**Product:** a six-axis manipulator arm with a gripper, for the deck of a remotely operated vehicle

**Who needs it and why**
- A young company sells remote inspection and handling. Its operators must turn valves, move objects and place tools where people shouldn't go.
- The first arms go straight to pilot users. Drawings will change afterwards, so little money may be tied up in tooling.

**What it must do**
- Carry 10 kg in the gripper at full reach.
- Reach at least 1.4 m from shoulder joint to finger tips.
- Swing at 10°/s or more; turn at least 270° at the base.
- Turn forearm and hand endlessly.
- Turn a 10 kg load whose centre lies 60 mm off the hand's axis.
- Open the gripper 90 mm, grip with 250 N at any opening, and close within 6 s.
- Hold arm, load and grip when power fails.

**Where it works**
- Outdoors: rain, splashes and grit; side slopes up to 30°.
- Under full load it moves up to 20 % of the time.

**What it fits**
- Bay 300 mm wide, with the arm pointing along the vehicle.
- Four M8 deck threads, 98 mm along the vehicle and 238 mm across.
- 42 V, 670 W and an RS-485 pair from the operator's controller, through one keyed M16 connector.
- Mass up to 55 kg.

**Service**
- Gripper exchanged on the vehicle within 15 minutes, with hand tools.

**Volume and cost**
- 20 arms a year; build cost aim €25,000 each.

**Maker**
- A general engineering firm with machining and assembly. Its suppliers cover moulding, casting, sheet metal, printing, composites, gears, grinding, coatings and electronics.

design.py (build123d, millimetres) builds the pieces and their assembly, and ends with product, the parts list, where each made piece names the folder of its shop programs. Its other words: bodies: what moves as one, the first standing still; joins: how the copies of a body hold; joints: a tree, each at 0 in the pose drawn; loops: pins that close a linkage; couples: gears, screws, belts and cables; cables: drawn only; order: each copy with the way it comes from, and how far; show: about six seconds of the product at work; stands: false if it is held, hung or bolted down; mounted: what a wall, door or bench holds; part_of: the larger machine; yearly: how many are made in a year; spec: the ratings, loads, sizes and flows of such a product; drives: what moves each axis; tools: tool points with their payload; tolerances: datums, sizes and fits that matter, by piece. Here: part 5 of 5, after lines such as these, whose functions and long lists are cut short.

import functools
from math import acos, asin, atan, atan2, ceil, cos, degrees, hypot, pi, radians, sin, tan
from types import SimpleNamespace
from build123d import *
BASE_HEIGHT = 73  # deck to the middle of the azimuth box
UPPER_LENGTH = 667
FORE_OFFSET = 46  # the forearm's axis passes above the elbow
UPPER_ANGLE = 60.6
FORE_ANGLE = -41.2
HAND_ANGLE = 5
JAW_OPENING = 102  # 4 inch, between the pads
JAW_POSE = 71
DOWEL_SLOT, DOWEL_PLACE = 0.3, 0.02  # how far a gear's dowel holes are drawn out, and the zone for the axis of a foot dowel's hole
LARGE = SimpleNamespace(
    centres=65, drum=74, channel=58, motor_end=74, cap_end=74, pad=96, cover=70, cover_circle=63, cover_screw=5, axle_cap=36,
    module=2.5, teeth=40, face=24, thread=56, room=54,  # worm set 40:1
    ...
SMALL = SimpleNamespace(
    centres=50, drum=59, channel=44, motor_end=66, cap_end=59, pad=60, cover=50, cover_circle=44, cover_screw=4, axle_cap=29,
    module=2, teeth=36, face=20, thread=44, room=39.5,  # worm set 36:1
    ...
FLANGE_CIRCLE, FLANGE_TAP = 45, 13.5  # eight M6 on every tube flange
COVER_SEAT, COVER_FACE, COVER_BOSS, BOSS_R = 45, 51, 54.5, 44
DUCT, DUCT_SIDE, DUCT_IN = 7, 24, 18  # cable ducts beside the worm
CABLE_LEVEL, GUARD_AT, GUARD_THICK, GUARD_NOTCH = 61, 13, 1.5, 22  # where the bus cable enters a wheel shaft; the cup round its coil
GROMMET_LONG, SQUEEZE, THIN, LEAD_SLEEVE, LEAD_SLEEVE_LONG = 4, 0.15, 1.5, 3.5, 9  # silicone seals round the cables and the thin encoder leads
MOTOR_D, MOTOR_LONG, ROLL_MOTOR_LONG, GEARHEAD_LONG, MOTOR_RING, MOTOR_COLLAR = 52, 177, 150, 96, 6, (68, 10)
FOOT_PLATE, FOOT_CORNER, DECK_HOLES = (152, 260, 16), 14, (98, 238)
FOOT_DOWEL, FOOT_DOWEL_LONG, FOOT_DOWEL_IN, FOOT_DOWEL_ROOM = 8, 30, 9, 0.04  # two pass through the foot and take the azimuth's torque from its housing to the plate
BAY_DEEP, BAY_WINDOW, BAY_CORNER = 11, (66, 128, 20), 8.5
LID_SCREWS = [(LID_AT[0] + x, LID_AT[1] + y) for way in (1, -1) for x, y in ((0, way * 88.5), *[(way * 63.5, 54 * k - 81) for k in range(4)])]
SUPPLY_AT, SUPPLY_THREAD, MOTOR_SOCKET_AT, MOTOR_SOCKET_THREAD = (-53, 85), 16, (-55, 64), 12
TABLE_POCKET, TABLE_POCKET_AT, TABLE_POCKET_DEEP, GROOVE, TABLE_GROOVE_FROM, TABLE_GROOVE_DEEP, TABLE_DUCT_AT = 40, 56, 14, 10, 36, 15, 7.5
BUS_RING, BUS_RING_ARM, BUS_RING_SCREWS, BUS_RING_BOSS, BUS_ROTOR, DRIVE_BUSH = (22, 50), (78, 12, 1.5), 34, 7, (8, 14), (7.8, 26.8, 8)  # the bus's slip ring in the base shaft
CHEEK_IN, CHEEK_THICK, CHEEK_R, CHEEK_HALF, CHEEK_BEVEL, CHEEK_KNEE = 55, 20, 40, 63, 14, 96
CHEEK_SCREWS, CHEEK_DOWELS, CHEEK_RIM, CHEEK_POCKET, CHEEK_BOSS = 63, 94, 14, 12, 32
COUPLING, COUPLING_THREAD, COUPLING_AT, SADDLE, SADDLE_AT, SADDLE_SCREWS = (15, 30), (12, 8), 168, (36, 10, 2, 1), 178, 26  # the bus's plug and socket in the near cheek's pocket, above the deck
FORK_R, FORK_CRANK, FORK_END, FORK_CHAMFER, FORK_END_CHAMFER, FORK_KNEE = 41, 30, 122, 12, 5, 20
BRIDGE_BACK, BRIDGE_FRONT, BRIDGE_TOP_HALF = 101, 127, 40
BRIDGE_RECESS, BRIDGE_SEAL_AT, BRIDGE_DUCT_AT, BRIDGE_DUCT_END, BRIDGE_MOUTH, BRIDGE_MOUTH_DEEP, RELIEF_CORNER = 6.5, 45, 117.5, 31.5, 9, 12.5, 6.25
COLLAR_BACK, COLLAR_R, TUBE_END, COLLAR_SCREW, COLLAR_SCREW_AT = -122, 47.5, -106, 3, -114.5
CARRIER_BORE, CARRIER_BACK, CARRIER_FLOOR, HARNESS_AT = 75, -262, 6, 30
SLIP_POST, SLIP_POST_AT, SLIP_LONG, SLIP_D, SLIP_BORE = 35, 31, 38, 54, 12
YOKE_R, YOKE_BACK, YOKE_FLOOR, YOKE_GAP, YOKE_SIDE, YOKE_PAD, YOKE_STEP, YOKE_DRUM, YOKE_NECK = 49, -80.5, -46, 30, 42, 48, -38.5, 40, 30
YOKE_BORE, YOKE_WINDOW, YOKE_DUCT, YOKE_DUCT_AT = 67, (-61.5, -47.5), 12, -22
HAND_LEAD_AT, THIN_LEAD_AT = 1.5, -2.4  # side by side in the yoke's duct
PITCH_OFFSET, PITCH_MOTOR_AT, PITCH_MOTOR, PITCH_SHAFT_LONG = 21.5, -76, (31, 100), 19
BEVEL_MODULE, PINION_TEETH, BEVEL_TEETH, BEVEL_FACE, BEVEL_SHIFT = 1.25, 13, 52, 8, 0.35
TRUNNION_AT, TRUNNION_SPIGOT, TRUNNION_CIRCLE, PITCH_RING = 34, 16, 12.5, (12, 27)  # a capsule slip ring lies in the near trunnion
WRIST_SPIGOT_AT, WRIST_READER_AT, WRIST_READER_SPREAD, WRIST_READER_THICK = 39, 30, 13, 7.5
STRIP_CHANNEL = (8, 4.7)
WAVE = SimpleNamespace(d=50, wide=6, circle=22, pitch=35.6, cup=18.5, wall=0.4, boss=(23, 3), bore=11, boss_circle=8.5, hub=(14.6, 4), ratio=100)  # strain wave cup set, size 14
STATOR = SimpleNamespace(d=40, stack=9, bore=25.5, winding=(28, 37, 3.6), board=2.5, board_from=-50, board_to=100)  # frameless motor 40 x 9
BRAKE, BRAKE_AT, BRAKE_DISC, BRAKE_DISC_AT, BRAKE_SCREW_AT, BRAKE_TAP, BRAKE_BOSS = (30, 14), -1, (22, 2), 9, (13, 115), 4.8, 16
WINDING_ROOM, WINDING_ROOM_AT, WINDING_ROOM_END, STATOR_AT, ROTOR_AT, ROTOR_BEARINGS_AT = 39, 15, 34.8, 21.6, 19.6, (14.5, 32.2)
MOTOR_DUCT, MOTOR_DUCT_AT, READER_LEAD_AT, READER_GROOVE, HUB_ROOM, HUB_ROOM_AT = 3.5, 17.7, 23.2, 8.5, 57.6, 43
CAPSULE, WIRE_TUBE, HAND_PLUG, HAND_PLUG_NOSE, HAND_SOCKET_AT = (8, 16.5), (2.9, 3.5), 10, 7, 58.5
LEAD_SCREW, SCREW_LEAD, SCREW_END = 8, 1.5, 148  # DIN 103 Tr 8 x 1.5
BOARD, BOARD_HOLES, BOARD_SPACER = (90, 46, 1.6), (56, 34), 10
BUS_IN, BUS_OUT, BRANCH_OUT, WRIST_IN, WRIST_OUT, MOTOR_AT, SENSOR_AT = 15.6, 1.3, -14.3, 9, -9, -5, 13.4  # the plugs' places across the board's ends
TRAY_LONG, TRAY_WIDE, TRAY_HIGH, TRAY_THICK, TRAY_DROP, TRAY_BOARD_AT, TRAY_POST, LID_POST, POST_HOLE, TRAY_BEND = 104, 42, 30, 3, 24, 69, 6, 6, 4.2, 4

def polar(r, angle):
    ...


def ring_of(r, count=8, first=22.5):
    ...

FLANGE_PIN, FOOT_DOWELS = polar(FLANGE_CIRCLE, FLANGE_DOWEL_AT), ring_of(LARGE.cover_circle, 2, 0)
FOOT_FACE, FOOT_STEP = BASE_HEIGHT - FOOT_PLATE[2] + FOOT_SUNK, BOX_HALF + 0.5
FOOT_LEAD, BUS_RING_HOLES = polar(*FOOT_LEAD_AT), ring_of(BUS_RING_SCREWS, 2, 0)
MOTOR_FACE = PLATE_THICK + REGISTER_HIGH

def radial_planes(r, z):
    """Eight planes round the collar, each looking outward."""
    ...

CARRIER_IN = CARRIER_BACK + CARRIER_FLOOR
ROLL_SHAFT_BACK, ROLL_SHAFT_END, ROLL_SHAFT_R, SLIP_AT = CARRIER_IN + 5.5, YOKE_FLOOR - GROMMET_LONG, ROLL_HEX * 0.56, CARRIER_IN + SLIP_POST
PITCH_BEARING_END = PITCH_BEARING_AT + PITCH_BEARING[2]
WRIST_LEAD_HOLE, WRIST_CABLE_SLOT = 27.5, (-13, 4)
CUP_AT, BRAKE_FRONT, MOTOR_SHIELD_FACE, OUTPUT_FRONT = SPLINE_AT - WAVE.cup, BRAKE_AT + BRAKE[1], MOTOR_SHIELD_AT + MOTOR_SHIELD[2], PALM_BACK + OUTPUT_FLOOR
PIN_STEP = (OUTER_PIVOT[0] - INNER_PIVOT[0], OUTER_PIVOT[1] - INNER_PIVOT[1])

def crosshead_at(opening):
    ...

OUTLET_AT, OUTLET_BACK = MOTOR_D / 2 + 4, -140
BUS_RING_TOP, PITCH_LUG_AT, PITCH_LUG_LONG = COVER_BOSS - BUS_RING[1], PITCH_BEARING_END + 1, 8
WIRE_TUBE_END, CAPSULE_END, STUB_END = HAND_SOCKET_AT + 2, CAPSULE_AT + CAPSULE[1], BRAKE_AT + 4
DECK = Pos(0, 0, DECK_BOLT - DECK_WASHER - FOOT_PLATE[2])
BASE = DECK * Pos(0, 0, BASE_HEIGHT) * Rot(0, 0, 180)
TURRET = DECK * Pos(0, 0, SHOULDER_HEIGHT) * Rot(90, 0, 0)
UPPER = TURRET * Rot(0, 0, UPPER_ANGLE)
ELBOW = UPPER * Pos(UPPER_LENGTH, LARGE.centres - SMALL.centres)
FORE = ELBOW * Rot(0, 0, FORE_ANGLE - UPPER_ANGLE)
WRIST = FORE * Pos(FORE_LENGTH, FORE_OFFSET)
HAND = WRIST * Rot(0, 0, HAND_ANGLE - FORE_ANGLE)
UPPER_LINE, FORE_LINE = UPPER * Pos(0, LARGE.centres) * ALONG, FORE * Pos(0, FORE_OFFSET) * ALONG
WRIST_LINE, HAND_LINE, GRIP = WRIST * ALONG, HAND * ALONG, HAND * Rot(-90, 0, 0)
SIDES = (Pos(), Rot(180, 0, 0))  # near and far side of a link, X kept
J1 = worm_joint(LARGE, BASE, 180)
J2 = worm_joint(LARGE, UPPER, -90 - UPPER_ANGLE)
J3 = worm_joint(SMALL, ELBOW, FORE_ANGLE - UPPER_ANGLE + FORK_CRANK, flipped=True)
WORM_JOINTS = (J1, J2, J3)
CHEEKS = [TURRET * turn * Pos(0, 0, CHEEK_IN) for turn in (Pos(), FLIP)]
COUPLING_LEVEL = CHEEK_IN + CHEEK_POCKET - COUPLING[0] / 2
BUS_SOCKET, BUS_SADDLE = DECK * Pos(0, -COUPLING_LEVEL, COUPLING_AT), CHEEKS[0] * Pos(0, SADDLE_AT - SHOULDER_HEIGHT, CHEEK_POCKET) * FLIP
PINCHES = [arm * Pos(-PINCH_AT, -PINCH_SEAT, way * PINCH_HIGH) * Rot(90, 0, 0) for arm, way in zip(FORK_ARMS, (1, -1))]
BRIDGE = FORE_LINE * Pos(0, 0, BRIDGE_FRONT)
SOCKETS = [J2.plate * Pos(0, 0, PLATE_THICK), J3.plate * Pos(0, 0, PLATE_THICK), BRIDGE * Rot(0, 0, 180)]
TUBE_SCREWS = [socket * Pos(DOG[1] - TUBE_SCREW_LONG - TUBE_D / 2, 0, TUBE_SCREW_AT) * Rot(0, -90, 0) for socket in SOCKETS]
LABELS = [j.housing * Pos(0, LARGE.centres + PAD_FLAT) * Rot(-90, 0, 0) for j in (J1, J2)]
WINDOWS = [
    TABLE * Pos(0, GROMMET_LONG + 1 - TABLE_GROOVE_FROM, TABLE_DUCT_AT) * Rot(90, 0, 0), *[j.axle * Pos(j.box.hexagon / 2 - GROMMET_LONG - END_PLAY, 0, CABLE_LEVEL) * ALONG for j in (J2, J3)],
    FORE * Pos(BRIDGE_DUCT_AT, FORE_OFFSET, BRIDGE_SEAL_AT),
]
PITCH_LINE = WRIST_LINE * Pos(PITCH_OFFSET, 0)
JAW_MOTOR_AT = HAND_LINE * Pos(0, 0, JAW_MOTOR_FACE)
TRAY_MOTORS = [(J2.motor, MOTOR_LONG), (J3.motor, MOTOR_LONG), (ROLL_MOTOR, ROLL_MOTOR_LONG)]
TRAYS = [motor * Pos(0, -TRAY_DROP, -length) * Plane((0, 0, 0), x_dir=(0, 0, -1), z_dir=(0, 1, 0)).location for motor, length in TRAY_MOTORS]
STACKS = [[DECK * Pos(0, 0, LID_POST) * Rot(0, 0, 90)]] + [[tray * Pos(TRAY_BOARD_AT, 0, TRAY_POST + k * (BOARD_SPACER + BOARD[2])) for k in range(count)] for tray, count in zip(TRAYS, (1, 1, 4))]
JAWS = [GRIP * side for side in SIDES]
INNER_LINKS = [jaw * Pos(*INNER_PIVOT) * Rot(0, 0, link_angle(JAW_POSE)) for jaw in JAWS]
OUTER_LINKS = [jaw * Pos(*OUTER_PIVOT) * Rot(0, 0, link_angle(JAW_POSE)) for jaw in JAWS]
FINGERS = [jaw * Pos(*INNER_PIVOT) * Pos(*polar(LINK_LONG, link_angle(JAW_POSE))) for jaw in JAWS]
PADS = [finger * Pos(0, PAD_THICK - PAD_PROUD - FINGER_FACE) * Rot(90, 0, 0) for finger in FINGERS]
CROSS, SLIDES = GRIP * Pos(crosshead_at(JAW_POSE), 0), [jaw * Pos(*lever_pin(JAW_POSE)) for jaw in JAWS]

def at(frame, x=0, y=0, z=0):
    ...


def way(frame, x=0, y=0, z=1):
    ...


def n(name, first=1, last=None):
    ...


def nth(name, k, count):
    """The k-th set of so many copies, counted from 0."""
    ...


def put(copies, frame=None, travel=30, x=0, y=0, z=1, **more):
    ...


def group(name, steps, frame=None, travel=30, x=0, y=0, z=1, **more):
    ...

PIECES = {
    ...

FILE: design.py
    **{name: {"bought": what, "finish": "blackened steel"} for name, what in {  # class 12.9: they clamp what carries torque, out of the weather
        "Large wheel screw": "ISO4762 M6x16", "Small wheel screw": "ISO4762 M5x16", "Motor screw": "ISO4762 M4x16", "Roll motor screw": "ISO4762 M4x12", "Pitch motor screw": "ISO4762 M3x35",
        "Trunnion screw": "ISO4762 M3x20", "Flexspline screw": "ISO4762 M3x8", "Motor shield screw": "ISO4762 M2.5x8", "Output screw": "ISO10642 M3x16", "Brake screw": "ISO4762 M2x20",
    }.items()},
    **{name: {"bought": what, "finish": "stainless steel"} for name, what in {  # A4-80
        "Deck washer": "ISO7089 M8", "Lid screw": "ISO10642 M3x10", "Foot screw": "ISO7380 M8x16", "Large cover screw": "ISO7380 M5x16", "Small cover screw": "ISO4762 M4x12",
        "Encoder screw": "ISO4762 M2.5x12", "Short flange screw": "ISO4762 M6x20", "Long flange screw": "ISO4762 M6x25",
        "Type plate screw": "ISO7380 M3x6", "Cheek screw": "ISO4762 M8x25", "Cheek dowel": "ISO2338 8x20", "Fork screw": "ISO4762 M8x25", "Fork dowel": "ISO2338 5x12",
        "Collar screw": "ISO10642 M3x10", "Clamp screw": "ISO4762 M3x10", "Slip ring screw": "ISO4762 M3x12", "Bus ring screw": "ISO7380 M3x6", "Gripper screw": "ISO4762 M3x50",
        "Table screw": "ISO4762 M8x30", "Pinch screw": "ISO4762 M8x30", "Cover dowel": "ISO2338 3x8", "Short flange dowel": "ISO2338 5x12", "Long flange dowel": "ISO2338 5x20",
        "Pitch encoder screw": "ISO4762 M2x10", "Wrist cover screw": "ISO7380 M3x20", "Cable cover screw": "ISO10642 M3x10", "Jaw motor screw": "ISO4762 M3x10", "Saddle screw": "ISO7380 M3x6",
        "Link pin": "ISO2338 6x30", "Finger pin": "ISO2338 6x18",
        "Tray screw": "ISO4762 M3x8", "Lid post": "STANDOFF M3x6", "Tray post": "STANDOFF M3x6", "Board screw": "ISO4762 M3x6",
    }.items()},
}


def box_copies(k):
    """The copies of worm box k: 0 azimuth, 1 shoulder, 2 elbow."""
    size, i = ("Large", k) if k < 2 else ("Small", 0)
    sides = lambda name: [[f"Base {name}-1", f"Large {name}-1"], n(f"Large {name}", 2, 3), n(f"Small {name}", 1, 2)][k]
    return SimpleNamespace(
        housing=f"{size} housing-{i + 1}", covers=[["Base cover-1", "Foot-1"], n("Large cover", 1, 2), n("Small cover", 1, 2)][k], cover_screws=nth(f"{size} cover screw", i, 16),
        cups=sides("bearing cup"), cones=sides("bearing cone"), seals=sides("shaft seal"), cover_dowels=[f"Cover dowel-{k}"] if k else n("Foot dowel", 1, 2), plate_dowel=f"Long flange dowel-{k}" if k else "Short flange dowel-1", o_rings=nth(f"{size} O-ring", i, 2),
        shaft=("Base", "Shoulder", "Elbow")[k] + " shaft-1", wheel=f"{size} worm wheel-{i + 1}", wheel_screws=nth(f"{size} wheel screw", i, 8),
        dowels=nth(f"{size} wheel dowel", i, 2), shims=sides("shim"), worm_shim=f"Worm shim-{k + 1}", guard=[f"{size} coil guard-1"] if k else [],
        grommet=[[], ["Bus grommet-2"], ["Elbow grommet-1"]][k], duct_seals=[n("Duct plug", 1, 2), ["Bus grommet-3", "Lead grommet-1"], ["Elbow grommet-2", "Lead grommet-2"]][k],
        ring=f"{size} encoder ring-{i + 1}", head=f"{size} encoder head-{i + 1}", head_screws=nth("Encoder screw", k, 2),
        worm=f"{size} worm-{i + 1}", worm_cups=nth("Worm bearing cup", k, 2), worm_cones=nth("Worm bearing cone", k, 2),
        cap=f"End cap-{k + 1}", plug=f"Grease plug-{k + 1}", cap_screws=nth("Short flange screw", k, 8) if k < 2 else nth("Long flange screw", 0, 8), plate=f"Motor plate-{k + 1}",
        motor=["Base gear motor-1", "Gearhead adapter ring-1"] if k == 0 else n("Arm gear motor", k), motor_shaft="Base motor shaft-1" if k == 0 else f"Arm motor shaft-{k}", motor_screws=nth("Motor screw", k, 4),
        fittings=[f"Breather-{k + 1}", f"Type plate-{k + 1}", *nth("Type plate screw", k, 4)] if k < 2 else ["Stop plate-1"],
    )


BOXES = [box_copies(k) for k in range(3)]
case_of = lambda b: [b.housing, *b.guard, *b.cover_dowels, b.plate_dowel, *b.covers, *b.cover_screws, *b.cups, *b.seals, *b.o_rings, b.head, *b.head_screws, *b.worm_cups, b.worm_shim, b.cap, b.plug, *b.cap_screws, b.plate, *b.duct_seals, *b.motor, *b.motor_screws, *b.fittings]
axle_of = lambda b: [b.shaft, b.wheel, *b.wheel_screws, *b.dowels, *b.grommet, *b.shims, b.ring, *b.cones]
worm_of = lambda b: [b.worm, *b.worm_cones, b.motor_shaft]
TRAY_BOARDS = [["Servo board-2"], ["Servo board-3"], n("Wrist board", 1, 4)]
tray_of = lambda k: [f"Board tray-{k + 1}", *nth("Tray screw", k, 2), *nth("Tray post", k, 4), *TRAY_BOARDS[k], *nth("Board screw", k + 1, 4)]
JAW_NAMES = ("far", "near")

BODIES = {
    "base": ["Foot plate-1", *case_of(BOXES[0]), "Bus ring stator-1", *n("Bus ring screw", 1, 2)],
    "turret": [
        *axle_of(BOXES[0]), "Bus ring rotor-1", "Drive bush-1", "Turntable-1", *n("Table screw", 1, 6), *n("Table dowel", 1, 2), "Bus grommet-1",
        *n("Cheek", 1, 2), *n("Cheek screw", 1, 4), *n("Cheek dowel", 1, 4), *n("Large axle cap", 1, 2), *axle_of(BOXES[1]), "Bus saddle-1", *n("Saddle screw", 1, 2), "Bus socket-1", "Bus plug-1",
    ],
    "upper arm": [*case_of(BOXES[1]), *n("Tube socket", 1, 2), *n("Tube screw", 1, 2), "Upper tube-1", *n("Long flange screw", 9, 24), *tray_of(0), *tray_of(1), *case_of(BOXES[2])],
    "forearm": [
        *axle_of(BOXES[2]), "Near fork arm-1", "Far fork arm-1", "Fork bridge-1", *n("Fork screw", 1, 4), *n("Fork dowel", 1, 4), *n("Small axle cap", 1, 2), "Tube socket-3", *nth("Short flange screw", 3, 8),
        "Forearm tube-1", "Tube collar-1", *n("Collar screw", 1, 8), "Drive carrier-1", "Carrier O-ring-1", "Bearing nut-1", "Roll seal-1", "Roll bearing outer ring-1", "Roll gear motor-1", *n("Roll motor screw", 1, 4),
        *n("Slip ring post", 1, 2), "Slip ring stator-1", *n("Slip ring screw", 1, 2), *tray_of(2), *n("Board spacer", 1, 12), *n("Pinch screw", 1, 2), "Short flange dowel-2", "Tube screw-3", "Elbow grommet-3",
    ],
    "yoke": [
        "Wrist yoke-1", "Roll bearing inner ring-1", "Bearing clamp-1", *n("Clamp screw", 1, 5), "Roll motor shaft-1", "Roll shaft-1", "Slip ring rotor-1",
        "Pitch gear motor-1", *n("Pitch motor screw", 1, 4), *n("Needle bearing cup", 1, 2), *n("Needle bearing needles", 1, 2), "Lead sleeve-1", "Pitch encoder head-1", *n("Pitch encoder screw", 1, 2), *n("Pitch bearing outer ring", 1, 2),
        *n("Wrist cover", 1, 2), *n("Wrist cover screw", 1, 16), *n("Cable cover", 1, 2), *n("Cable cover screw", 1, 4), "Gear case-1", "Encoder shield-1", *n("Hub seal", 1, 2), "Duct seal-1", "Pitch ring core-1",
        "Bore plug-1", "Lead plug-1",
    ],
    "wrist block": [
        "Wrist block-1", "Pitch ring case-1", "Pitch gear-1", *n("Pitch dowel", 1, 2), *n("Pitch shim", 1, 2), "Pitch encoder disc-1", *n("Wrist trunnion", 1, 2), *n("Trunnion screw", 1, 12), *n("Pitch bearing inner ring", 1, 2),
        "Bore plug-2", "Capsule stator-1", "Wrist roll brake-1", "Brake plate-1", *n("Brake screw", 1, 2), "Wrist roll stator-1", *n("Rotor bearing outer ring", 1, 2), "Motor shield-1", *n("Motor shield screw", 1, 4),
        "Flexspline-1", *n("Flexspline screw", 1, 6), "Hand encoder head-1", "Hand bearing outer ring-1", "Wrist roll nut-1", "Hand seal-1",
    ],
    "wrist roll rotor": ["Rotor shaft-1", "Wrist roll rotor-1", *n("Rotor bearing inner ring", 1, 2), "Brake disc-1", "Wave generator-1"],
    "hand": [
        "Gripper body-1", "Wrist roll output-1", "Wrist roll hub-1", "Circular spline-1", *n("Output screw", 1, 6), "Hand bearing inner ring-1", "Hand shim-1", "Hand encoder ring-1", "Capsule rotor-1", "Wire tube-1", "Gripper O-ring-1",
        *n("Gripper screw", 1, 4), "Gripper dowel-1", "Hand socket-1", "Hand plug-1", "Jaw motor-1", *n("Jaw motor screw", 1, 4), *n("Thrust bearing", 1, 2), *n("Thrust washer", 1, 2), "Thrust shim-1", "Screw seal-1", *n("Pivot pin", 1, 4),
    ],
    "azimuth worm": worm_of(BOXES[0]), "shoulder worm": worm_of(BOXES[1]), "elbow worm": worm_of(BOXES[2]),
    "pitch pinion": ["Pitch pinion-1", "Pitch motor shaft-1"], "lead screw": ["Lead screw-1", "Jaw motor shaft-1"], "crosshead": ["Crosshead-1"],
    **{f"{side} crosshead pin": [f"Crosshead pin-{k + 1}"] for k, side in enumerate(JAW_NAMES)},
    **{f"{side} inner link": [*nth("Inner link", k, 2), f"Link pin-{k + 1}"] for k, side in enumerate(JAW_NAMES)},
    **{f"{side} outer link": [f"Outer link-{k + 1}"] for k, side in enumerate(JAW_NAMES)},
    **{f"{side} finger": [f"Finger-{k + 1}", f"Finger pin-{k + 1}", f"Finger pad-{k + 1}"] for k, side in enumerate(JAW_NAMES)},
}

# Every screw, the axle caps and both bearing nuts go in with a sealing threadlocker; end caps, motor plates, motors' faces, tube flanges, wrist covers, cable covers, gear case, encoder shield
# and the heads of the collar's and the jaw motor's screws lie on sealant; neither is listed
JOINS = [
    *[[a, b, "press"] for box in BOXES for a, b in [
        *zip(box.cups, box.covers), *zip(box.seals, box.covers), *[(c, box.shaft) for c in box.cones], *[(c, box.worm) for c in box.worm_cones], *[(c, box.housing) for c in box.worm_cups],
        *[(c, box.shaft) for c in (*box.dowels, *box.grommet, box.ring)], *[(c, box.plate) for c in (*box.duct_seals, box.plate_dowel)], *[(c, box.housing) for c in box.guard]]],
    *[[f"Foot dowel-{k}", "Foot-1", "press"] for k in (1, 2)], *[[f"Cover dowel-{k}", BOXES[k].housing, "press"] for k in (1, 2)], ["Bus saddle-1", "Bus socket-1", "clamp"],
    *[[c, "Base shaft-1", "press"] for c in (*n("Table dowel", 1, 2), "Drive bush-1")], ["Drive bush-1", "Bus ring rotor-1", "press"], ["Bus grommet-1", "Turntable-1", "press"],
    *[[c, "Shoulder shaft-1", "press"] for c in n("Cheek", 1, 2)], *[[c, "Fork bridge-1", "press"] for c in ("Short flange dowel-2", "Elbow grommet-3")],
    *[[c, "Wrist yoke-1", "press"] for c in ("Roll shaft-1", "Duct seal-1", "Bore plug-1")], ["Hub seal-1", "Encoder shield-1", "press"], ["Hub seal-2", "Gear case-1", "press"],
    *[[c, "Gripper body-1", "press"] for c in ("Gripper dowel-1", "Screw seal-1")], ["Hand plug-1", "Jaw motor-1", "glue"], ["Hand socket-1", "Wrist roll output-1", "glue"], *[[f"Finger pad-{k}", f"Finger-{k}", "glue"] for k in (1, 2)],
    *[[f"Cheek dowel-{k}", "Turntable-1", "press"] for k in range(1, 5)], *[[f"Fork dowel-{k}", "Fork bridge-1", "press"] for k in range(1, 5)],
    ["Upper tube-1", "Tube socket-1", "glue"], ["Upper tube-1", "Tube socket-2", "glue"], ["Forearm tube-1", "Tube socket-3", "glue"], ["Forearm tube-1", "Tube collar-1", "glue"],
    ["Roll bearing outer ring-1", "Bearing nut-1", "press"], ["Roll bearing inner ring-1", "Wrist yoke-1", "press"], *[[f"Needle bearing cup-{k}", "Wrist yoke-1", "press"] for k in (1, 2)],
    *[[f"Pitch dowel-{k}", "Wrist block-1", "press"] for k in (1, 2)], ["Lead sleeve-1", "Wrist cover-1", "press"], ["Lead sleeve-2", "Foot-1", "press"],
    ["Roll seal-1", "Bearing nut-1", "press"], ["Bore plug-2", "Wrist trunnion-2", "press"], ["Lead plug-1", "Wrist cover-2", "press"],
    ["Pitch ring case-1", "Wrist trunnion-1", "glue"], ["Slip ring rotor-1", "Roll shaft-1", "glue"],  # slip rings carry no load: they are bonded
    *[[c, "Wrist block-1", "glue"] for c in ("Capsule stator-1", "Wrist roll stator-1")], *[[c, "Wire tube-1", "glue"] for c in ("Capsule rotor-1", "Hand socket-1")],
    *[[c, "Rotor shaft-1", "glue"] for c in ("Wrist roll rotor-1", "Wave generator-1")], *[[c, "Rotor shaft-1", "press"] for c in n("Rotor bearing inner ring", 1, 2)],
    ["Rotor bearing outer ring-1", "Brake plate-1", "glue"], *[[c, "Motor shield-1", "glue"] for c in ("Rotor bearing outer ring-2", "Hand encoder head-1")], ["Hand encoder ring-1", "Wrist roll hub-1", "glue"],
    ["Hand bearing inner ring-1", "Wrist roll hub-1", "press"], *[[c, "Wrist roll nut-1", "press"] for c in ("Hand bearing outer ring-1", "Hand seal-1")],
    *[[f"Pitch bearing {ring} ring-{k}", f"{seat}-{k}", "press"] for k in (1, 2) for ring, seat in (("outer", "Wrist cover"), ("inner", "Wrist trunnion"))],
    *[[f"Pivot pin-{k}", "Gripper body-1", "press"] for k in range(1, 5)],
    *[[f"Link pin-{k + 1}", link, "press"] for k in (0, 1) for link in nth("Inner link", k, 2)], *[[f"Finger pin-{k}", f"Finger-{k}", "press"] for k in (1, 2)],
    *[[post, "Bay lid-1", "press"] for post in n("Lid post", 1, 4)], *[[post, f"Board tray-{k + 1}", "press"] for k in range(3) for post in nth("Tray post", k, 4)],
]


def hinge(name, parent, child, frame, span=None, now=0):
    return {"name": name, "type": "hinge", "on": parent, "moves": child, "at": at(frame), "axis": way(frame), **({"range": [round(a - now, 1) for a in span]} if span else {})}


JAW_SHUT, JAW_OPEN = (round(crosshead_at(opening) - crosshead_at(JAW_POSE), 2) for opening in (0.1, JAW_OPENING))
JOINTS = [
    hinge("azimuth", "base", "turret", BASE, (-150, 150)),
    hinge("shoulder", "turret", "upper arm", UPPER, (-35, 190), UPPER_ANGLE),
    hinge("elbow", "upper arm", "forearm", ELBOW, (-170, 30), FORE_ANGLE - UPPER_ANGLE),
    hinge("forearm roll", "forearm", "yoke", WRIST_LINE),
    hinge("wrist pitch", "yoke", "wrist block", WRIST, (-90, 90), HAND_ANGLE - FORE_ANGLE),
    hinge("wrist roll", "wrist block", "hand", HAND_LINE),
    {"name": "jaws", "type": "slide", "on": "hand", "moves": "crosshead", "at": at(CROSS), "axis": way(HAND_LINE), "range": [JAW_SHUT, JAW_OPEN]},
    hinge("azimuth worm", "base", "azimuth worm", J1.line), hinge("shoulder worm", "upper arm", "shoulder worm", J2.line), hinge("elbow worm", "upper arm", "elbow worm", J3.line),
    hinge("pitch pinion", "yoke", "pitch pinion", PITCH_LINE * Pos(0, 0, YOKE_FLOOR)), hinge("lead screw", "hand", "lead screw", JAW_MOTOR_AT),
    hinge("wrist roll rotor", "wrist block", "wrist roll rotor", HAND_LINE * Pos(0, 0, STATOR_AT)),
    *[joint for k, side in enumerate(JAW_NAMES) for joint in (
        {"name": f"{side} crosshead pin", "type": "slide", "on": "crosshead", "moves": f"{side} crosshead pin", "at": at(SLIDES[k]), "axis": way(SLIDES[k], 0, 1, 0)},
        hinge(f"{side} inner link", "hand", f"{side} inner link", INNER_LINKS[k]), hinge(f"{side} outer link", "hand", f"{side} outer link", OUTER_LINKS[k]),
        hinge(f"{side} finger", f"{side} inner link", f"{side} finger", FINGERS[k]))],
]
LOOPS = [loop for k, side in enumerate(JAW_NAMES) for loop in (
    {"between": [f"{side} outer link", f"{side} finger"], "at": at(FINGERS[k], *PIN_STEP), "axis": way(GRIP)},
    {"between": [f"{side} inner link", f"{side} crosshead pin"], "at": at(SLIDES[k]), "axis": way(GRIP)})]
COUPLES = [
    *[{"follows": f"{name} worm", "drive": name, "ratio": sense * j.box.teeth, "between": [b.worm, b.wheel]} for name, sense, j, b in zip(("azimuth", "shoulder", "elbow"), (1, -1, -1), WORM_JOINTS, BOXES)],
    {"follows": "pitch pinion", "drive": "wrist pitch", "ratio": -BEVEL_TEETH / PINION_TEETH, "between": ["Pitch pinion-1", "Pitch gear-1"]},
    {"follows": "wrist roll rotor", "drive": "wrist roll", "ratio": WAVE.ratio + 1, "between": ["Wave generator-1", "Circular spline-1"], "unit": True},
    {"follows": "lead screw", "drive": "jaws", "ratio": -360 / SCREW_LEAD, "between": ["Lead screw-1", "Crosshead-1"]},
]
# Worm sets pass 46 % when running and 35 % from rest, the bevel pair 95 %, the strain wave gear 75 %, the lead screw 30 %. By DIN 3996 the wheels' flanks take 620 MPa at the rated torques, of 660 that their bronze bears.
# The boards measure each motor's three phase currents and hold them to the peak below, the elbow's to what its smaller wheel bears.
# The motors are enclosed and shed their heat through their flanges: rated torque holds for a quarter of the time (S3 25 %). With the supply cut, a brake holds every axis and the screw holds the jaws.
# The wrist roll turns the full payload up to 75 mm off its axis: its motor's 0.11 N m give 8.3 at the joint, of which the seal drags 0.4, and the peak asks 0.24 of its 0.31.
# The jaws' rated force asks 2.4 N m of their motor and puts 11 MPa on the nut's flanks, 11 on the flats of the crosshead's pins and 24 on their ends; a finger grips with 410 N shut and 310 N wide open.
DRIVES = [
    {"joint": "azimuth", "by": ["Base gear motor-1", "Base motor shaft-1"], "rated": 360, "peak": 450, "speed": 13, "brake": True},
    {"joint": "shoulder", "by": ["Arm gear motor-1", "Arm motor shaft-1"], "rated": 360, "peak": 450, "speed": 13, "brake": True},
    {"joint": "elbow", "by": ["Arm gear motor-2", "Arm motor shaft-2"], "rated": 180, "peak": 240, "speed": 14.5, "brake": True},
    {"joint": "forearm roll", "by": ["Roll gear motor-1", "Roll motor shaft-1"], "rated": 30, "peak": 45, "speed": 60, "brake": True},
    {"joint": "wrist pitch", "by": ["Pitch gear motor-1", "Pitch motor shaft-1"], "rated": 30, "peak": 38, "speed": 48, "brake": True},
    {"joint": "wrist roll", "by": ["Wrist roll stator-1", "Wrist roll rotor-1"], "rated": 7.8, "peak": 18, "speed": 180, "brake": True},
    {"joint": "jaws", "by": ["Jaw motor-1", "Jaw motor shaft-1"], "rated": 3000, "peak": 4500, "speed": 2.5},
]


# ---------------------------------------------------------------- order of assembly
WORM_OFFSET = 5.5  # a worm passes its wheel's throat so far off its own axis


def box_steps(k):
    j, b = WORM_JOINTS[k], BOXES[k]
    steps = [
        put(b.housing), *([put(b.cover_dowels, j.covers[1])] if k else []),
        *group(f"axle {k}", [  # its shims are chosen beforehand, with slip-on setting cones, by the mark that the worm leaves on the wheel
            put(b.shaft), put(b.dowels, j.axle, z=-1), *([] if k else [put(n("Table dowel", 1, 2), j.axle)]), put(b.wheel, j.axle, 100, z=-1), put(b.wheel_screws, j.axle, z=-1),
            put(b.ring, j.axle, 70, z=-1), put(b.shims[1], j.axle, 60, z=-1), put(b.cones[1], j.axle, 60, z=-1),
            put(b.shims[0], j.axle, 60), put(b.cones[0], j.axle, 60), *[put(seal, WINDOWS[k]) for seal in b.grommet],
        ], j.axle, 130),
        *[put(guard, j.axle, 70) for guard in b.guard],  # the bus is threaded through shaft and duct and coiled in it before the cover goes on
    ]
    for side, place in enumerate(j.covers):
        reader = [put(b.head, place, z=-1), put(b.head_screws, place, z=-1), *([] if k else [put("Lead sleeve-2", place, z=-1), put(b.cover_dowels, place)])] if side else []
        seal = put(b.seals[side], place, 40, z=-1 if k or side else 1)  # the azimuth's upper seal goes in from outside
        steps += group(f"cover {k} {side}", [put(b.covers[side]), seal, put(b.cups[side], place, z=-1), put(b.o_rings[side], place, z=-1), *reader], place, 60)
        steps.append(put(b.cover_screws[8 * side : 8 * side + 8], place))
    return [
        *steps, {"put": [b.worm], "path": [[WORM_OFFSET * v for v in way(j.line, 0, 1, 0)], [170 * v for v in way(j.cap)]]},
        put(b.worm_cones[0], j.cap), put(b.worm_cones[1], j.plate), put(b.worm_cups[0], j.cap), put(b.worm_cups[1], j.plate), put(b.worm_shim, j.cap), put(b.cap, j.cap), put(b.plug, j.cap),
        *([put(b.fittings[0], j.plate), put(b.fittings[1], LABELS[k]), put(b.fittings[2:], LABELS[k])] if k < 2 else [put(b.fittings, j.cap)]), put(b.cap_screws, j.cap),
        *group(f"drive {k}", [put([*b.motor, b.motor_shaft]), put(b.plate, j.motor, 50), put(b.motor_screws, j.motor), put([*b.duct_seals, b.plate_dowel], j.motor)], j.plate, 50),
        *([put(nth("Short flange screw", 2, 8), j.plate)] if k == 0 else []),
    ]


def stack_steps(k):
    motor = TRAY_MOTORS[k][0]
    steps = group(f"tray {k}", [put(f"Board tray-{k + 1}"), put(nth("Tray post", k, 4), TRAYS[k], z=-1)], motor, z=-1) + [put(nth("Tray screw", k, 2), motor, z=-1)]
    for i, board in enumerate(TRAY_BOARDS[k]):
        steps += [put(board, TRAYS[k], 50), put(nth("Board screw", k + 1, 4) if board == TRAY_BOARDS[k][-1] else nth("Board spacer", i, 4), TRAYS[k])]
    return steps


def wrist_side_steps(k):
    side = WRIST * SIDES[k]
    reader = [put("Lead plug-1", side)] if k else [put("Lead sleeve-1", side), put("Pitch encoder head-1", side, z=-1), put(n("Pitch encoder screw", 1, 2), side, z=-1)]
    return [
        put(("Pitch encoder disc-1", "Pitch gear-1")[k], side), put(f"Wrist trunnion-{k + 1}", side, 40), put(nth("Trunnion screw", k, 6), side, 40), put(f"Pitch shim-{k + 1}", side),
        put("Bore plug-2" if k else ["Pitch ring case-1", "Pitch ring core-1"], side, 50),  # the block's leads are joined to the slip ring's through the far trunnion, and stowed in it
        *group(f"wrist cover {k}", [put(f"Wrist cover-{k + 1}"), put([f"Pitch bearing outer ring-{k + 1}", f"Pitch bearing inner ring-{k + 1}"], side, z=-1), *reader], side),
        put(nth("Wrist cover screw", k, 8), side), put(f"Cable cover-{k + 1}", side), put(nth("Cable cover screw", k, 2), side),
    ]


def jaw_steps(k):
    links = nth("Inner link", k, 2)
    steps = [
        put(f"Finger-{k + 1}"), put(f"Finger pad-{k + 1}", PADS[k]), put(f"Outer link-{k + 1}", JAWS[k], y=1, z=0), put(f"Finger pin-{k + 1}", JAWS[k]), put(f"Link pin-{k + 1}", JAWS[k], 40),
        put(links[0], JAWS[k]), put(f"Crosshead pin-{k + 1}", JAWS[k], z=-1), put(links[1], JAWS[k], z=-1),
    ]
    return group(f"jaw {k}", steps, JAWS[k], 60, y=1, z=0)


def socket_screws(copies, socket):
    """Each goes in sideways along its flute."""
    return [{"put": [copy], "path": [[30 * v for v in way(socket)], [80 * v for v in way(socket, x, y, 0)]]} for copy, (x, y) in zip(copies, ring_of(FLANGE_CIRCLE))]


BLOCK_STEPS = [
    put("Wrist block-1"), *group("capsule", [put(["Capsule stator-1", "Capsule rotor-1"]), put("Wire tube-1", HAND_LINE)], HAND_LINE, 80),
    put(["Wrist roll brake-1", "Brake disc-1"], HAND_LINE, 80), put("Brake plate-1", HAND_LINE, 60), put(n("Brake screw", 1, 2), HAND_LINE, 60), put("Wrist roll stator-1", HAND_LINE, 60),
    *group("rotor", [
        put("Rotor shaft-1"), put("Wrist roll rotor-1", HAND_LINE, 50), *[put([f"Rotor bearing outer ring-{k}", f"Rotor bearing inner ring-{k}"], HAND_LINE, z=z) for k, z in ((1, -1), (2, 1))],
    ], HAND_LINE, 70),
    put("Motor shield-1", HAND_LINE, 40), put(n("Motor shield screw", 1, 4), HAND_LINE), put("Hand encoder head-1", HAND_LINE), put("Flexspline-1", HAND_LINE), put(n("Flexspline screw", 1, 6), HAND_LINE, 40),
    *group("hub", [
        put("Wrist roll hub-1"), put("Hand encoder ring-1", HAND_LINE, z=-1),
        *group("wrist roll nut", [put("Wrist roll nut-1"), put("Hand seal-1", HAND_LINE), put(["Hand bearing outer ring-1", "Hand bearing inner ring-1"], HAND_LINE, z=-1)], HAND_LINE),
    ], HAND_LINE),
    *[put(copies, HAND_LINE) for copies in ("Hand shim-1", "Circular spline-1", "Wave generator-1", "Wrist roll output-1", n("Output screw", 1, 6), "Hand socket-1", "Gripper O-ring-1")],
]
YOKE_STEPS = [  # slip ring, pitch motor and hand are wired to each other here, on the bench
    put("Wrist yoke-1"), *[put([f"Needle bearing cup-{k}", f"Needle bearing needles-{k}"], WRIST_LINE, 60, z=-1) for k in (1, 2)], put("Duct seal-1", WRIST_LINE, z=-1),
    {"put": ["Pitch pinion-1"], "path": [[30 * v for v in way(WRIST_LINE)], [10 * v for v in way(WRIST_LINE, -1, 0, 0)], [80 * v for v in way(WRIST_LINE, 0, 1, 0)]]},
    put(["Pitch gear motor-1", "Pitch motor shaft-1"], WRIST_LINE, 70, z=-1), put(n("Pitch motor screw", 1, 4), WRIST_LINE),
    *group("bearing nut", [put("Bearing nut-1"), put("Roll seal-1", WRIST_LINE)], WRIST_LINE, 100, z=-1), put(["Roll bearing outer ring-1", "Roll bearing inner ring-1"], WRIST_LINE, 100, z=-1), put("Bearing clamp-1", WRIST_LINE, 100, z=-1), put(n("Clamp screw", 1, 5), WRIST_LINE, z=-1),
    *group("roll shaft", [put("Roll shaft-1"), put(["Slip ring stator-1", "Slip ring rotor-1"], WRIST_LINE, 190), put(n("Slip ring post", 1, 2), WRIST_LINE, z=-1)], WRIST_LINE, 140, z=-1), put("Bore plug-1", WRIST_LINE),
    *[step for k, name in enumerate(("Encoder shield-1", "Gear case-1")) for step in group(f"case {k}", [put(name), put(f"Hub seal-{k + 1}", WRIST * SIDES[k])], WRIST_LINE, 100)],
    *group("wrist block", BLOCK_STEPS, HAND_LINE, 90),
    put(n("Pitch dowel", 1, 2), HAND, z=-1), *wrist_side_steps(0), *wrist_side_steps(1),
]
CARTRIDGE_STEPS = [
    put("Drive carrier-1"), put("Carrier O-ring-1", WRIST_LINE, 160, z=-1), put(["Roll gear motor-1", "Roll motor shaft-1"], WRIST_LINE, 50, z=-1), put(n("Roll motor screw", 1, 4), WRIST_LINE, 170),
    *group("yoke", YOKE_STEPS, WRIST_LINE, 180), put(n("Slip ring screw", 1, 2), WRIST_LINE, z=-1), *stack_steps(2),
]
GRIPPER_STEPS = [
    put("Gripper body-1"), put("Gripper dowel-1", HAND_LINE, z=-1), *[put(copy, HAND_LINE, 90, z=-1) for copy in ("Thrust shim-1", "Thrust washer-1", "Thrust bearing-1", "Lead screw-1", "Thrust bearing-2", "Thrust washer-2")],
    *group("jaw motor", [put(["Jaw motor-1", "Jaw motor shaft-1"]), put("Hand plug-1", HAND_LINE, z=-1)], HAND_LINE, 50, z=-1), put(n("Jaw motor screw", 1, 4), HAND_LINE, 50), put("Screw seal-1", HAND_LINE, 50),
    put("Crosshead-1", HAND_LINE, 40), *jaw_steps(0), *jaw_steps(1), put(n("Pivot pin", 1, 4), GRIP, 60),
]
ORDER = [
    *group("base", [
        *box_steps(0), *group("bus ring", [put(["Bus ring stator-1", "Bus ring rotor-1"]), put("Drive bush-1", DECK)], DECK, 80, z=-1), put(n("Bus ring screw", 1, 2), DECK, z=-1),
        *group("foot plate", [put("Foot plate-1"), put("Foot O-ring-1", DECK)], DECK, z=-1), put(n("Foot screw", 1, 4), DECK, z=-1), put(["Supply socket-1", "Motor socket-1"], DECK), put("Motor plug-1", DECK),
        *group("lid", [put("Bay lid-1"), put(n("Lid post", 1, 4), DECK, z=-1), put("Lid gasket-1", DECK), put("Servo board-1", DECK), put(nth("Board screw", 0, 4), DECK)], DECK, z=-1), put(n("Lid screw", 1, len(LID_SCREWS)), DECK, z=-1),
    ]),
    put(n("Deck washer", 1, 4), DECK, 120), put(n("Deck bolt", 1, 4), DECK, 140),
    *group("turntable", [put("Turntable-1"), put("Bus grommet-1", WINDOWS[0]), put(n("Cheek dowel", 1, 2), CHEEKS[0]), put(n("Cheek dowel", 3, 4), CHEEKS[1])], DECK), put(n("Table screw", 1, 6), DECK, 40),
    put("Cheek-2", CHEEKS[1]), put(n("Cheek screw", 3, 4), CHEEKS[1], 40),
    *group("shoulder box", [*box_steps(1), *stack_steps(0)], TURRET, 140),
    put("Cheek-1", CHEEKS[0]), put(n("Cheek screw", 1, 2), CHEEKS[0], 40), put("Large axle cap-1", CHEEKS[0]), put("Large axle cap-2", CHEEKS[1]),
    *group("bus coupling", [put("Bus socket-1"), put("Bus plug-1", DECK)], BUS_SADDLE, 60, y=-0.25),  # on the slip ring's lead and on the shoulder's, mated between the cheeks
    put("Bus saddle-1", BUS_SADDLE), put(n("Saddle screw", 1, 2), BUS_SADDLE),
    *group("upper tube", [put("Upper tube-1"), put("Tube socket-1", UPPER_LINE, 90, z=-1), put("Tube socket-2", UPPER_LINE, 90), *[put(f"Tube screw-{k + 1}", TUBE_SCREWS[k]) for k in (0, 1)]], UPPER_LINE, 310),
    *socket_screws(nth("Long flange screw", 1, 8), SOCKETS[0]),
    *group("elbow box", [*box_steps(2), *stack_steps(1)], UPPER_LINE, 320), *socket_screws(nth("Long flange screw", 2, 8), SOCKETS[1]),  # the bus's loop reaches its board before it goes in
    put("Far fork arm-1", FORE, z=-1),
    *group("bridge", [put("Fork bridge-1"), put([*n("Fork dowel", 1, 2), "Elbow grommet-3"], FORE), put(n("Fork dowel", 3, 4), FORE, z=-1), put("Short flange dowel-2", BRIDGE)], FORE, 130), put("Near fork arm-1", FORE),
    put(n("Fork screw", 1, 2), FORE, 40), put(n("Fork screw", 3, 4), FORE, 40, z=-1), put("Small axle cap-1", FORE), put("Small axle cap-2", FORE, z=-1), put(n("Pinch screw", 1, 2), PINCHES[0], 60),

    *group("forearm", [  # the bus is plugged into its boards through the open end, before it is bolted on
        put("Forearm tube-1"), put("Tube socket-3", FORE_LINE, 90, z=-1), put("Tube screw-3", TUBE_SCREWS[2]), put("Tube collar-1", FORE_LINE), *group("wrist cartridge", CARTRIDGE_STEPS, WRIST_LINE, 440),
        *[put(f"Collar screw-{k + 1}", WRIST_LINE * plane.location) for k, plane in enumerate(radial_planes(COLLAR_R, COLLAR_SCREW_AT))],
    ], FORE_LINE), *socket_screws(nth("Short flange screw", 3, 8), SOCKETS[2]),
    *group("gripper", GRIPPER_STEPS, HAND_LINE), put(n("Gripper screw", 1, 4), HAND_LINE, 60),
]


# ---------------------------------------------------------------- cables
BEND, BORE_RUN, WINDOW_SLANT = 3.2, 4, 9  # a bend's radius in diameters; how far the bus lies off the middle of a shaft's bore, and its angle in the window


def run(body, frame, d, *path):
    """Points along straights that are joined by bends of just over three diameters' radius."""
    path, r = [Vector(*at(frame, *p)) for p in path], BEND * d
    spots = [(path[0], (path[1] - path[0]).normalized())]
    for before, corner, after in zip(path, path[1:], path[2:]):
        a, b = (corner - before).normalized(), (after - corner).normalized()
        half = acos(max(-1, min(1, a.dot(b)))) / 2
        if half > 0.01:
            spots += [(corner - a * r * tan(half), a), (corner + (b - a).normalized() * r * (1 / cos(half) - 1), (a + b).normalized()), (corner + b * r * tan(half), b)]
    spots.append((path[-1], (path[-1] - path[-2]).normalized()))
    return [[body, [round(v, 2) for v in p], [round(v, 4) for v in t]] for (p, t), (last, _) in zip(spots, [(None, None), *spots]) if last is None or (p - last).length > 0.5]


def spiral(body, frame, start, end, step=40):
    """Points from one (radius, angle, height) to another round the frame's Z."""
    count = max(2, round(abs(end[1] - start[1]) / step))
    spot = lambda t: Vector(*at(frame, *polar(start[0] + (end[0] - start[0]) * t, start[1] + (end[1] - start[1]) * t), start[2] + (end[2] - start[2]) * t))
    return [[body, [round(v, 2) for v in spot(k / count)], [round(v, 4) for v in (spot(k / count + 0.01) - spot(k / count - 0.01)).normalized()]] for k in range(count + 1)]


def backward(points):
    return [[body, point, [-v for v in direction]] for body, point, direction in points[::-1]]


def clock_spring(j, turn, sense, inner, outer):
    """From the cheek's groove through the hollow shaft, then two loose turns and more in the coil guard, which take up the joint's range, to the duct.
    The shoulder's coil is 545 long from the shaft: at the ends of the range, one layer would lie tight on the shaft at 527 and fill its guard at 554. The elbow's is 406, between 396 and 419."""
    d, z, collar = j.box.bus, j.box.coil, j.box.collar / 2
    r = BEND * d
    window = Pos(-BORE_RUN, 0) * Rot(0, 0, -sense * WINDOW_SLANT)
    curl = (window * Pos(r, sense * r)).position
    swing = degrees(atan2(curl.Y, curl.X))
    start = turn + swing
    end = 90 + 360 * sense * ceil(sense * (start - 90) / 360 + 2)
    marks = [(curl.length + r, start, z), (collar + 1.4 * d, start + sense * 120, z), (collar + 2.1 * d, start + sense * 300, DUCT_SIDE - 0.5), (j.box.centres - DUCT_IN, end, DUCT_SIDE)]
    return [
        *run(inner, j.axle, d, (CHEEK_BOSS, 0, CABLE_LEVEL), (-BORE_RUN, 0, CABLE_LEVEL), (-BORE_RUN, 0, z), at(window, r, 0, z)),
        *spiral(inner, j.axle * Pos(curl), (r, -sense * (90 + WINDOW_SLANT), z), (r, swing, z), 30)[1:-1],
        *[point for a, b in zip(marks, marks[1:]) for point in spiral(outer, j.frame, a, b)[1:]],
    ]


def cable(d, *runs):
    return {"d": d, "finish": "black rubber", "through": [point for points in runs for point in points]}


def plug_at(board, end, y, reach=0):
    """Where a lead meets a plug at one end of a board: the bus at end 1, motor and sensors at end -1."""
    return board * Pos(end * (BOARD[0] / 2 + reach), y, BOARD[2] + 3)


def local(frame, place):
    return tuple((frame.inverse() * place).position)


def loop_end(z):
    """The bend of the bus's service loop, which lies round the elbow's motor."""
    spot = lambda t: Vector(*at(UPPER_LINE, *polar(LOOP_R, LOOP_SPREAD * cos(t) - 90), z + LOOP_R * radians(LOOP_SPREAD) * sin(t)))
    return [["upper arm", [round(v, 2) for v in spot(t)], [round(v, 4) for v in (spot(t + 0.01) - spot(t - 0.01)).normalized()]] for t in (pi * k / 4 for k in range(5))]


BUS, BUNDLE, CORES, LEAD_D = LARGE.bus, 4, 2.5, 3.5
LOOP_R, LOOP_SPREAD, LOOP_END = 30, 30, 435
(base_board,), (shoulder_board,), (elbow_board,), fore_boards = STACKS
ends = lambda frame, board, end, y, reach: [local(frame, plug_at(board, end, y, r)) for r in (reach, 0)]
SHOULDER_BACK, ELBOW_BACK = LARGE.motor_end + MOTOR_FACE + MOTOR_LONG, UPPER_LENGTH - SMALL.motor_end - MOTOR_FACE - MOTOR_LONG
SHOULDER_PLUGS, ELBOW_PLUGS = SHOULDER_BACK + TRAY_BOARD_AT + BOARD[0] / 2, ELBOW_BACK - TRAY_BOARD_AT - BOARD[0] / 2
ROLL_BACK, BAY_LEVEL, STRIP_LEVEL, TABLE_LEVEL = CARRIER_BACK - ROLL_MOTOR_LONG, 7, YOKE_PAD + STRIP_CHANNEL[1] / 2, BASE_HEIGHT + CHEEK_IN + TABLE_DUCT_AT
SLIP_FRONT, COUPLING_END, PITCH_RING_END = SLIP_AT + SLIP_LONG, COUPLING_AT + 2 * COUPLING[1], PITCH_RING[1] - PITCH_BEARING_END
HALL_BOARD_AT = STATOR_AT - STATOR.winding[2] - STATOR.board
loop_in, loop_out = (polar(LOOP_R, side * LOOP_SPREAD - 90) for side in (1, -1))
# Supply: 42 V from the vehicle through the 16 A fuse and the stop contactor of the operator's controller, which cuts all drives, so that every brake closes, and takes up braking current; with it comes an RS-485 pair.
# The bus loops from board to board: 42 V on 4 x 0.75 mm2 ETFE cores, two cores and two Micro-Fit contacts a rail, and the pair; 5 mm over its jacket, 4 without. It crosses the azimuth by a 20 A slip ring, and parts at a plug in the near cheek.
# Beyond the upper arm it is 2 x 0.5 mm2 and the pair, 3.5 mm, behind a 5 A fuse on the elbow's board. The controller shares the 16 A and the 5 A out among the drives.
# Each board makes its own 12 V, 5 V and 3.3 V, and has three MOSFET half bridges with a shunt in each, and a brake output. Bus, branch, motor and sensor plugs all differ.
# An absolute encoder talks on a twisted pair to an RS-485 transceiver of its own; that pair and the bus's have a TVS array at their plugs; Hall and motor encoder lines are clamped, pulled up, filtered and brought to 3.3 V by Schmitt buffers.
# Servo boards (10 A fuse; 5 milliohm shunts) 1 to 3: azimuth, shoulder and elbow motor, each with brake and ring encoder. These motors take 7.5 A, which is 6.1 A rms a phase, and 9.4 A at peak; a bridge then loses 1.5 W.
# Wrist boards (2 A fuse; 50 milliohm shunts, whose comparators trip the bridge at 2.5 A) 1: forearm roll motor, brake and encoder. 2 to 4, through the 28-way slip ring: pitch motor, brake and ring encoder;
# through the 18-way capsule in the trunnion, wrist roll motor, brake and ring encoder; and through the 12-way capsule, the wire tube and the hand's plug, the jaw motor. These take 1 to 1.5 A, and are held to 2 A.
CABLES = [
    cable(BUNDLE, run("base", DECK, BUNDLE, (*SUPPLY_AT, BAY_DEEP), (-45, 85, BAY_LEVEL), (-BUS_IN, 85, BAY_LEVEL), (-BUS_IN, 66, BAY_LEVEL), *ends(DECK, base_board, 1, BUS_IN, 8))),
    cable(LEAD_D, run("base", DECK, LEAD_D, (*MOTOR_SOCKET_AT, BAY_DEEP), (-47, 64, BAY_LEVEL), (-28, 64, BAY_LEVEL), (-28, -64, BAY_LEVEL), (-MOTOR_AT, -64, BAY_LEVEL), *ends(DECK, base_board, -1, MOTOR_AT, 4))),
    cable(BUS, run("base", DECK, BUS, *[local(DECK, J1.motor * Pos(0, -OUTLET_AT, OUTLET_BACK + z)) for z in (24, 50)], (-95, 20, 76), (*MOTOR_SOCKET_AT, 76), (*MOTOR_SOCKET_AT, FOOT_PLATE[2] + 38))),
    cable(THIN, run("base", DECK, THIN, *[local(DECK, J1.covers[1] * Pos(*p)) for p in ((*polar(40, 209), 24), (*FOOT_LEAD, 24), (*FOOT_LEAD, 60))], (22, -55, 13), (-SENSOR_AT, -55, 13), ends(DECK, base_board, -1, SENSOR_AT, 0)[1])),
    cable(BUNDLE, run("base", DECK, BUNDLE, *ends(DECK, base_board, 1, BUS_OUT, 8)[::-1], (-BUS_OUT, 66, BAY_LEVEL), (-BUS_OUT, 85, BAY_LEVEL), (28, 85, BAY_LEVEL), (28, 50, BAY_LEVEL), (28, 26, 14.5), (28, 0, 14.5), (BUS_RING[0] / 2, 0, 14.5))),
    cable(BUS, run("turret", DECK, BUS, (0, 0, BASE_HEIGHT - BUS_RING_TOP + BUS_ROTOR[1]), (0, 0, TABLE_LEVEL), (0, -CABLE_LEVEL, TABLE_LEVEL),
                   (0, -CABLE_LEVEL, COUPLING_AT - 14), (0, -COUPLING_LEVEL, COUPLING_AT - 3), (0, -COUPLING_LEVEL, COUPLING_AT))),
    cable(BUS,
          run("turret", DECK, BUS, (0, -COUPLING_LEVEL, COUPLING_END), (0, -COUPLING_LEVEL, COUPLING_END + 5)),
          clock_spring(J2, -90 - UPPER_ANGLE, -1, "turret", "upper arm"),
          run("upper arm", UPPER_LINE, BUS, (-DUCT_SIDE, -DUCT_IN, 40), (-DUCT_SIDE, -DUCT_IN, SHOULDER_BACK + 5), (-28, 0, SHOULDER_BACK + 34), (-28, 0, SHOULDER_PLUGS + 26), *ends(UPPER_LINE, shoulder_board, 1, BUS_IN, 26))),
    cable(BUNDLE,  # 320 long: it reaches 90 beyond the tube's flange
          run("upper arm", UPPER_LINE, BUNDLE, *ends(UPPER_LINE, shoulder_board, 1, BUS_OUT, 11)[::-1], (*loop_in, ELBOW_BACK - 4), (*loop_in, LOOP_END))[:-1], loop_end(LOOP_END),
          run("upper arm", UPPER_LINE, BUNDLE, (*loop_out, LOOP_END), (*loop_out, ELBOW_BACK - 2), (-8, 0, SHOULDER_PLUGS + 3), (-8, 0, ELBOW_PLUGS - 21), *ends(UPPER_LINE, elbow_board, 1, BUS_IN, 21))[1:]),
    cable(LEAD_D, run("upper arm", UPPER_LINE, LEAD_D, (MOTOR_AT, 9, SHOULDER_BACK), (MOTOR_AT, 9, SHOULDER_BACK + 12), *ends(UPPER_LINE, shoulder_board, -1, MOTOR_AT, 12))),
    cable(LEAD_D, run("upper arm", UPPER_LINE, LEAD_D, (MOTOR_AT, -9, ELBOW_BACK), (MOTOR_AT, -9, ELBOW_BACK - 12), *ends(UPPER_LINE, elbow_board, -1, MOTOR_AT, 12))),
    cable(THIN, spiral("upper arm", J2.covers[1], (40, 209, DUCT_SIDE), (LARGE.centres - DUCT_IN, 270, DUCT_SIDE), 20),
          run("upper arm", UPPER_LINE, THIN, (DUCT_SIDE, -DUCT_IN, 30), (DUCT_SIDE, -DUCT_IN, SHOULDER_BACK + 10), *ends(UPPER_LINE, shoulder_board, -1, SENSOR_AT, 7))),
    cable(THIN, spiral("upper arm", J3.covers[1], (33, 151, 26), (SMALL.centres - DUCT_IN, 90, DUCT_SIDE), 20),
          run("upper arm", UPPER_LINE, THIN, (DUCT_SIDE, -DUCT_IN, UPPER_LENGTH - 30), (DUCT_SIDE, -DUCT_IN, ELBOW_BACK - 10), *ends(UPPER_LINE, elbow_board, -1, SENSOR_AT, 10))),
    cable(SMALL.bus,
          run("upper arm", UPPER_LINE, SMALL.bus, *ends(UPPER_LINE, elbow_board, 1, BRANCH_OUT, 19)[::-1], (-19, -7.5, ELBOW_PLUGS - 19), (-19, -7.5, SHOULDER_PLUGS + 5), (-DUCT_SIDE, -DUCT_IN, ELBOW_BACK - 6), (-DUCT_SIDE, -DUCT_IN, UPPER_LENGTH - 30)),
          backward(clock_spring(J3, FORE_ANGLE - UPPER_ANGLE + FORK_CRANK, 1, "forearm", "upper arm")),
          run("forearm", FORE, SMALL.bus, (*polar(50, FORK_CRANK), CABLE_LEVEL), (FORE_OFFSET / tan(radians(FORK_CRANK)), FORE_OFFSET, CABLE_LEVEL), (BRIDGE_DUCT_AT, FORE_OFFSET, CABLE_LEVEL),
              (BRIDGE_DUCT_AT, FORE_OFFSET, BRIDGE_DUCT_END + 6), (BRIDGE_FRONT - 4, FORE_OFFSET, BRIDGE_DUCT_END - 4), *ends(FORE, fore_boards[1], 1, WRIST_IN, 27))),
    *[cable(CORES, run("forearm", FORE, CORES, *ends(FORE, fore_boards[a], 1, WRIST_OUT, 14 + 3 * i)[::-1], *ends(FORE, fore_boards[b], 1, WRIST_IN, 14 + 3 * i))) for i, (a, b) in enumerate(((1, 0), (0, 2), (2, 3)))],
    cable(LEAD_D, run("forearm", WRIST_LINE, LEAD_D, (-MOTOR_AT, 9, ROLL_BACK), (-MOTOR_AT, 9, ROLL_BACK - 12), *ends(WRIST_LINE, fore_boards[0], -1, MOTOR_AT, 12))),
    *[cable(CORES, run("forearm", WRIST_LINE, CORES, *ends(WRIST_LINE, board, -1, MOTOR_AT, 8)[::-1], (x, HARNESS_AT + y, ROLL_BACK - 5), (x, HARNESS_AT + y, CARRIER_IN + 8), (x, 20 + y, SLIP_AT - 8), (x, 20 + y, SLIP_AT)))
      for board, (x, y) in zip(fore_boards[1:], ((-1.4, -1), (1.4, -1), (0, 1.4)))],
    cable(CORES, run("yoke", WRIST_LINE, CORES, (16, 0, SLIP_FRONT), (16, 0, PITCH_MOTOR_AT - PITCH_MOTOR[1]))),
    cable(LEAD_D, run("yoke", WRIST_LINE, LEAD_D, *[(x, HAND_LEAD_AT, z) for x, z in ((-16, SLIP_FRONT), (-16, -150), (YOKE_DUCT_AT, -110), (YOKE_DUCT_AT, -56), (-STRIP_LEVEL, -56), (-STRIP_LEVEL, -PITCH_LUG_LONG))])),
    cable(THIN, run("yoke", WRIST_LINE, THIN, (-WRIST_SPIGOT_AT, 0, -WRIST_LEAD_HOLE - 1), (-STRIP_LEVEL - 1, 0, -WRIST_LEAD_HOLE - 1),
                    *[(x, THIN_LEAD_AT, z) for x, z in ((-STRIP_LEVEL - 1, -40), (-STRIP_LEVEL, -56), (YOKE_DUCT_AT, -56), (YOKE_DUCT_AT, -110), (-16, -150), (-16, SLIP_FRONT))])),
    *[cable(THIN, run("wrist block", HAND_LINE, THIN, (PITCH_RING_END, side * 5, -3), (MOTOR_DUCT_AT, side * 5, -3), (MOTOR_DUCT_AT, side * 0.8, 6.5), (MOTOR_DUCT_AT, side * 0.8, HALL_BOARD_AT))) for side in (1, -1)],  # phases; sensors
    cable(THIN, run("wrist block", HAND_LINE, THIN, (0, READER_LEAD_AT, MOTOR_SHIELD_FACE), (0, READER_LEAD_AT, HALL_BOARD_AT + 1), (0, STATOR.winding[1] / 2 - 0.2, HALL_BOARD_AT + 1))),  # the encoder's lead joins the Hall sensors'
    cable(THIN, run("wrist block", HAND_LINE, THIN, (PITCH_RING_END, 0, 3), (-BRAKE[0] / 2, 0, 3))),
    cable(CORES, run("wrist block", HAND_LINE, CORES, (PITCH_RING_END, 0, -4), (-CAPSULE[0] / 2, 0, -4))),
    cable(CORES, run("hand", HAND_LINE, CORES, (0, 0, STUB_END), (0, 0, WIRE_TUBE_END))),
]

product = {
    "name": "Six-axis carbon fibre manipulator arm",
    "yearly": 20,
    "pieces": PIECES,
    "bodies": BODIES,
    "joins": JOINS,
    "joints": JOINTS,
    "loops": LOOPS,
    "couples": COUPLES,
    "drives": DRIVES,
    "tools": [{"on": "Gripper body-1", "at": at(GRIP, 215), "payload_kg": 10}],
    "tolerances": {  # the foot's dowels stand far apart, so both pieces hold their holes' places closely
        name: {"features": [{"at": [round(x, 1), round(y, 1), z], "position": DOWEL_PLACE} for x, y in FOOT_DOWELS]}
        for name, z in (("Foot", (COVER_SEAT + FOOT_FACE) / 2), ("Large housing", FOOT_DOWEL_IN / 2 - COVER_SEAT))
    },
    "cables": CABLES,
    "order": ORDER,
    "show": [
        {"move": {"azimuth": -35, "shoulder": -25, "elbow": 5, "wrist pitch": -70, "jaws": JAW_OPEN}, "seconds": 1.5},
        {"move": {"jaws": JAW_SHUT + 2}, "seconds": 0.7},
        {"move": {"azimuth": 60, "shoulder": 20, "elbow": 45, "wrist pitch": -20, "forearm roll": 180}, "seconds": 2},
        {"move": {"wrist roll": 360, "jaws": JAW_OPEN}, "seconds": 1},
        {"move": {"azimuth": 0, "shoulder": 0, "elbow": 0, "wrist pitch": 0, "forearm roll": 360, "jaws": 0}, "seconds": 1.5},
    ],
    "stands": False,
    "mounted": ["Foot plate-1"],
    "part_of": "remotely operated vehicle",
    "spec": {"grams": 47000, "volts": 42, "watts": 670},
}
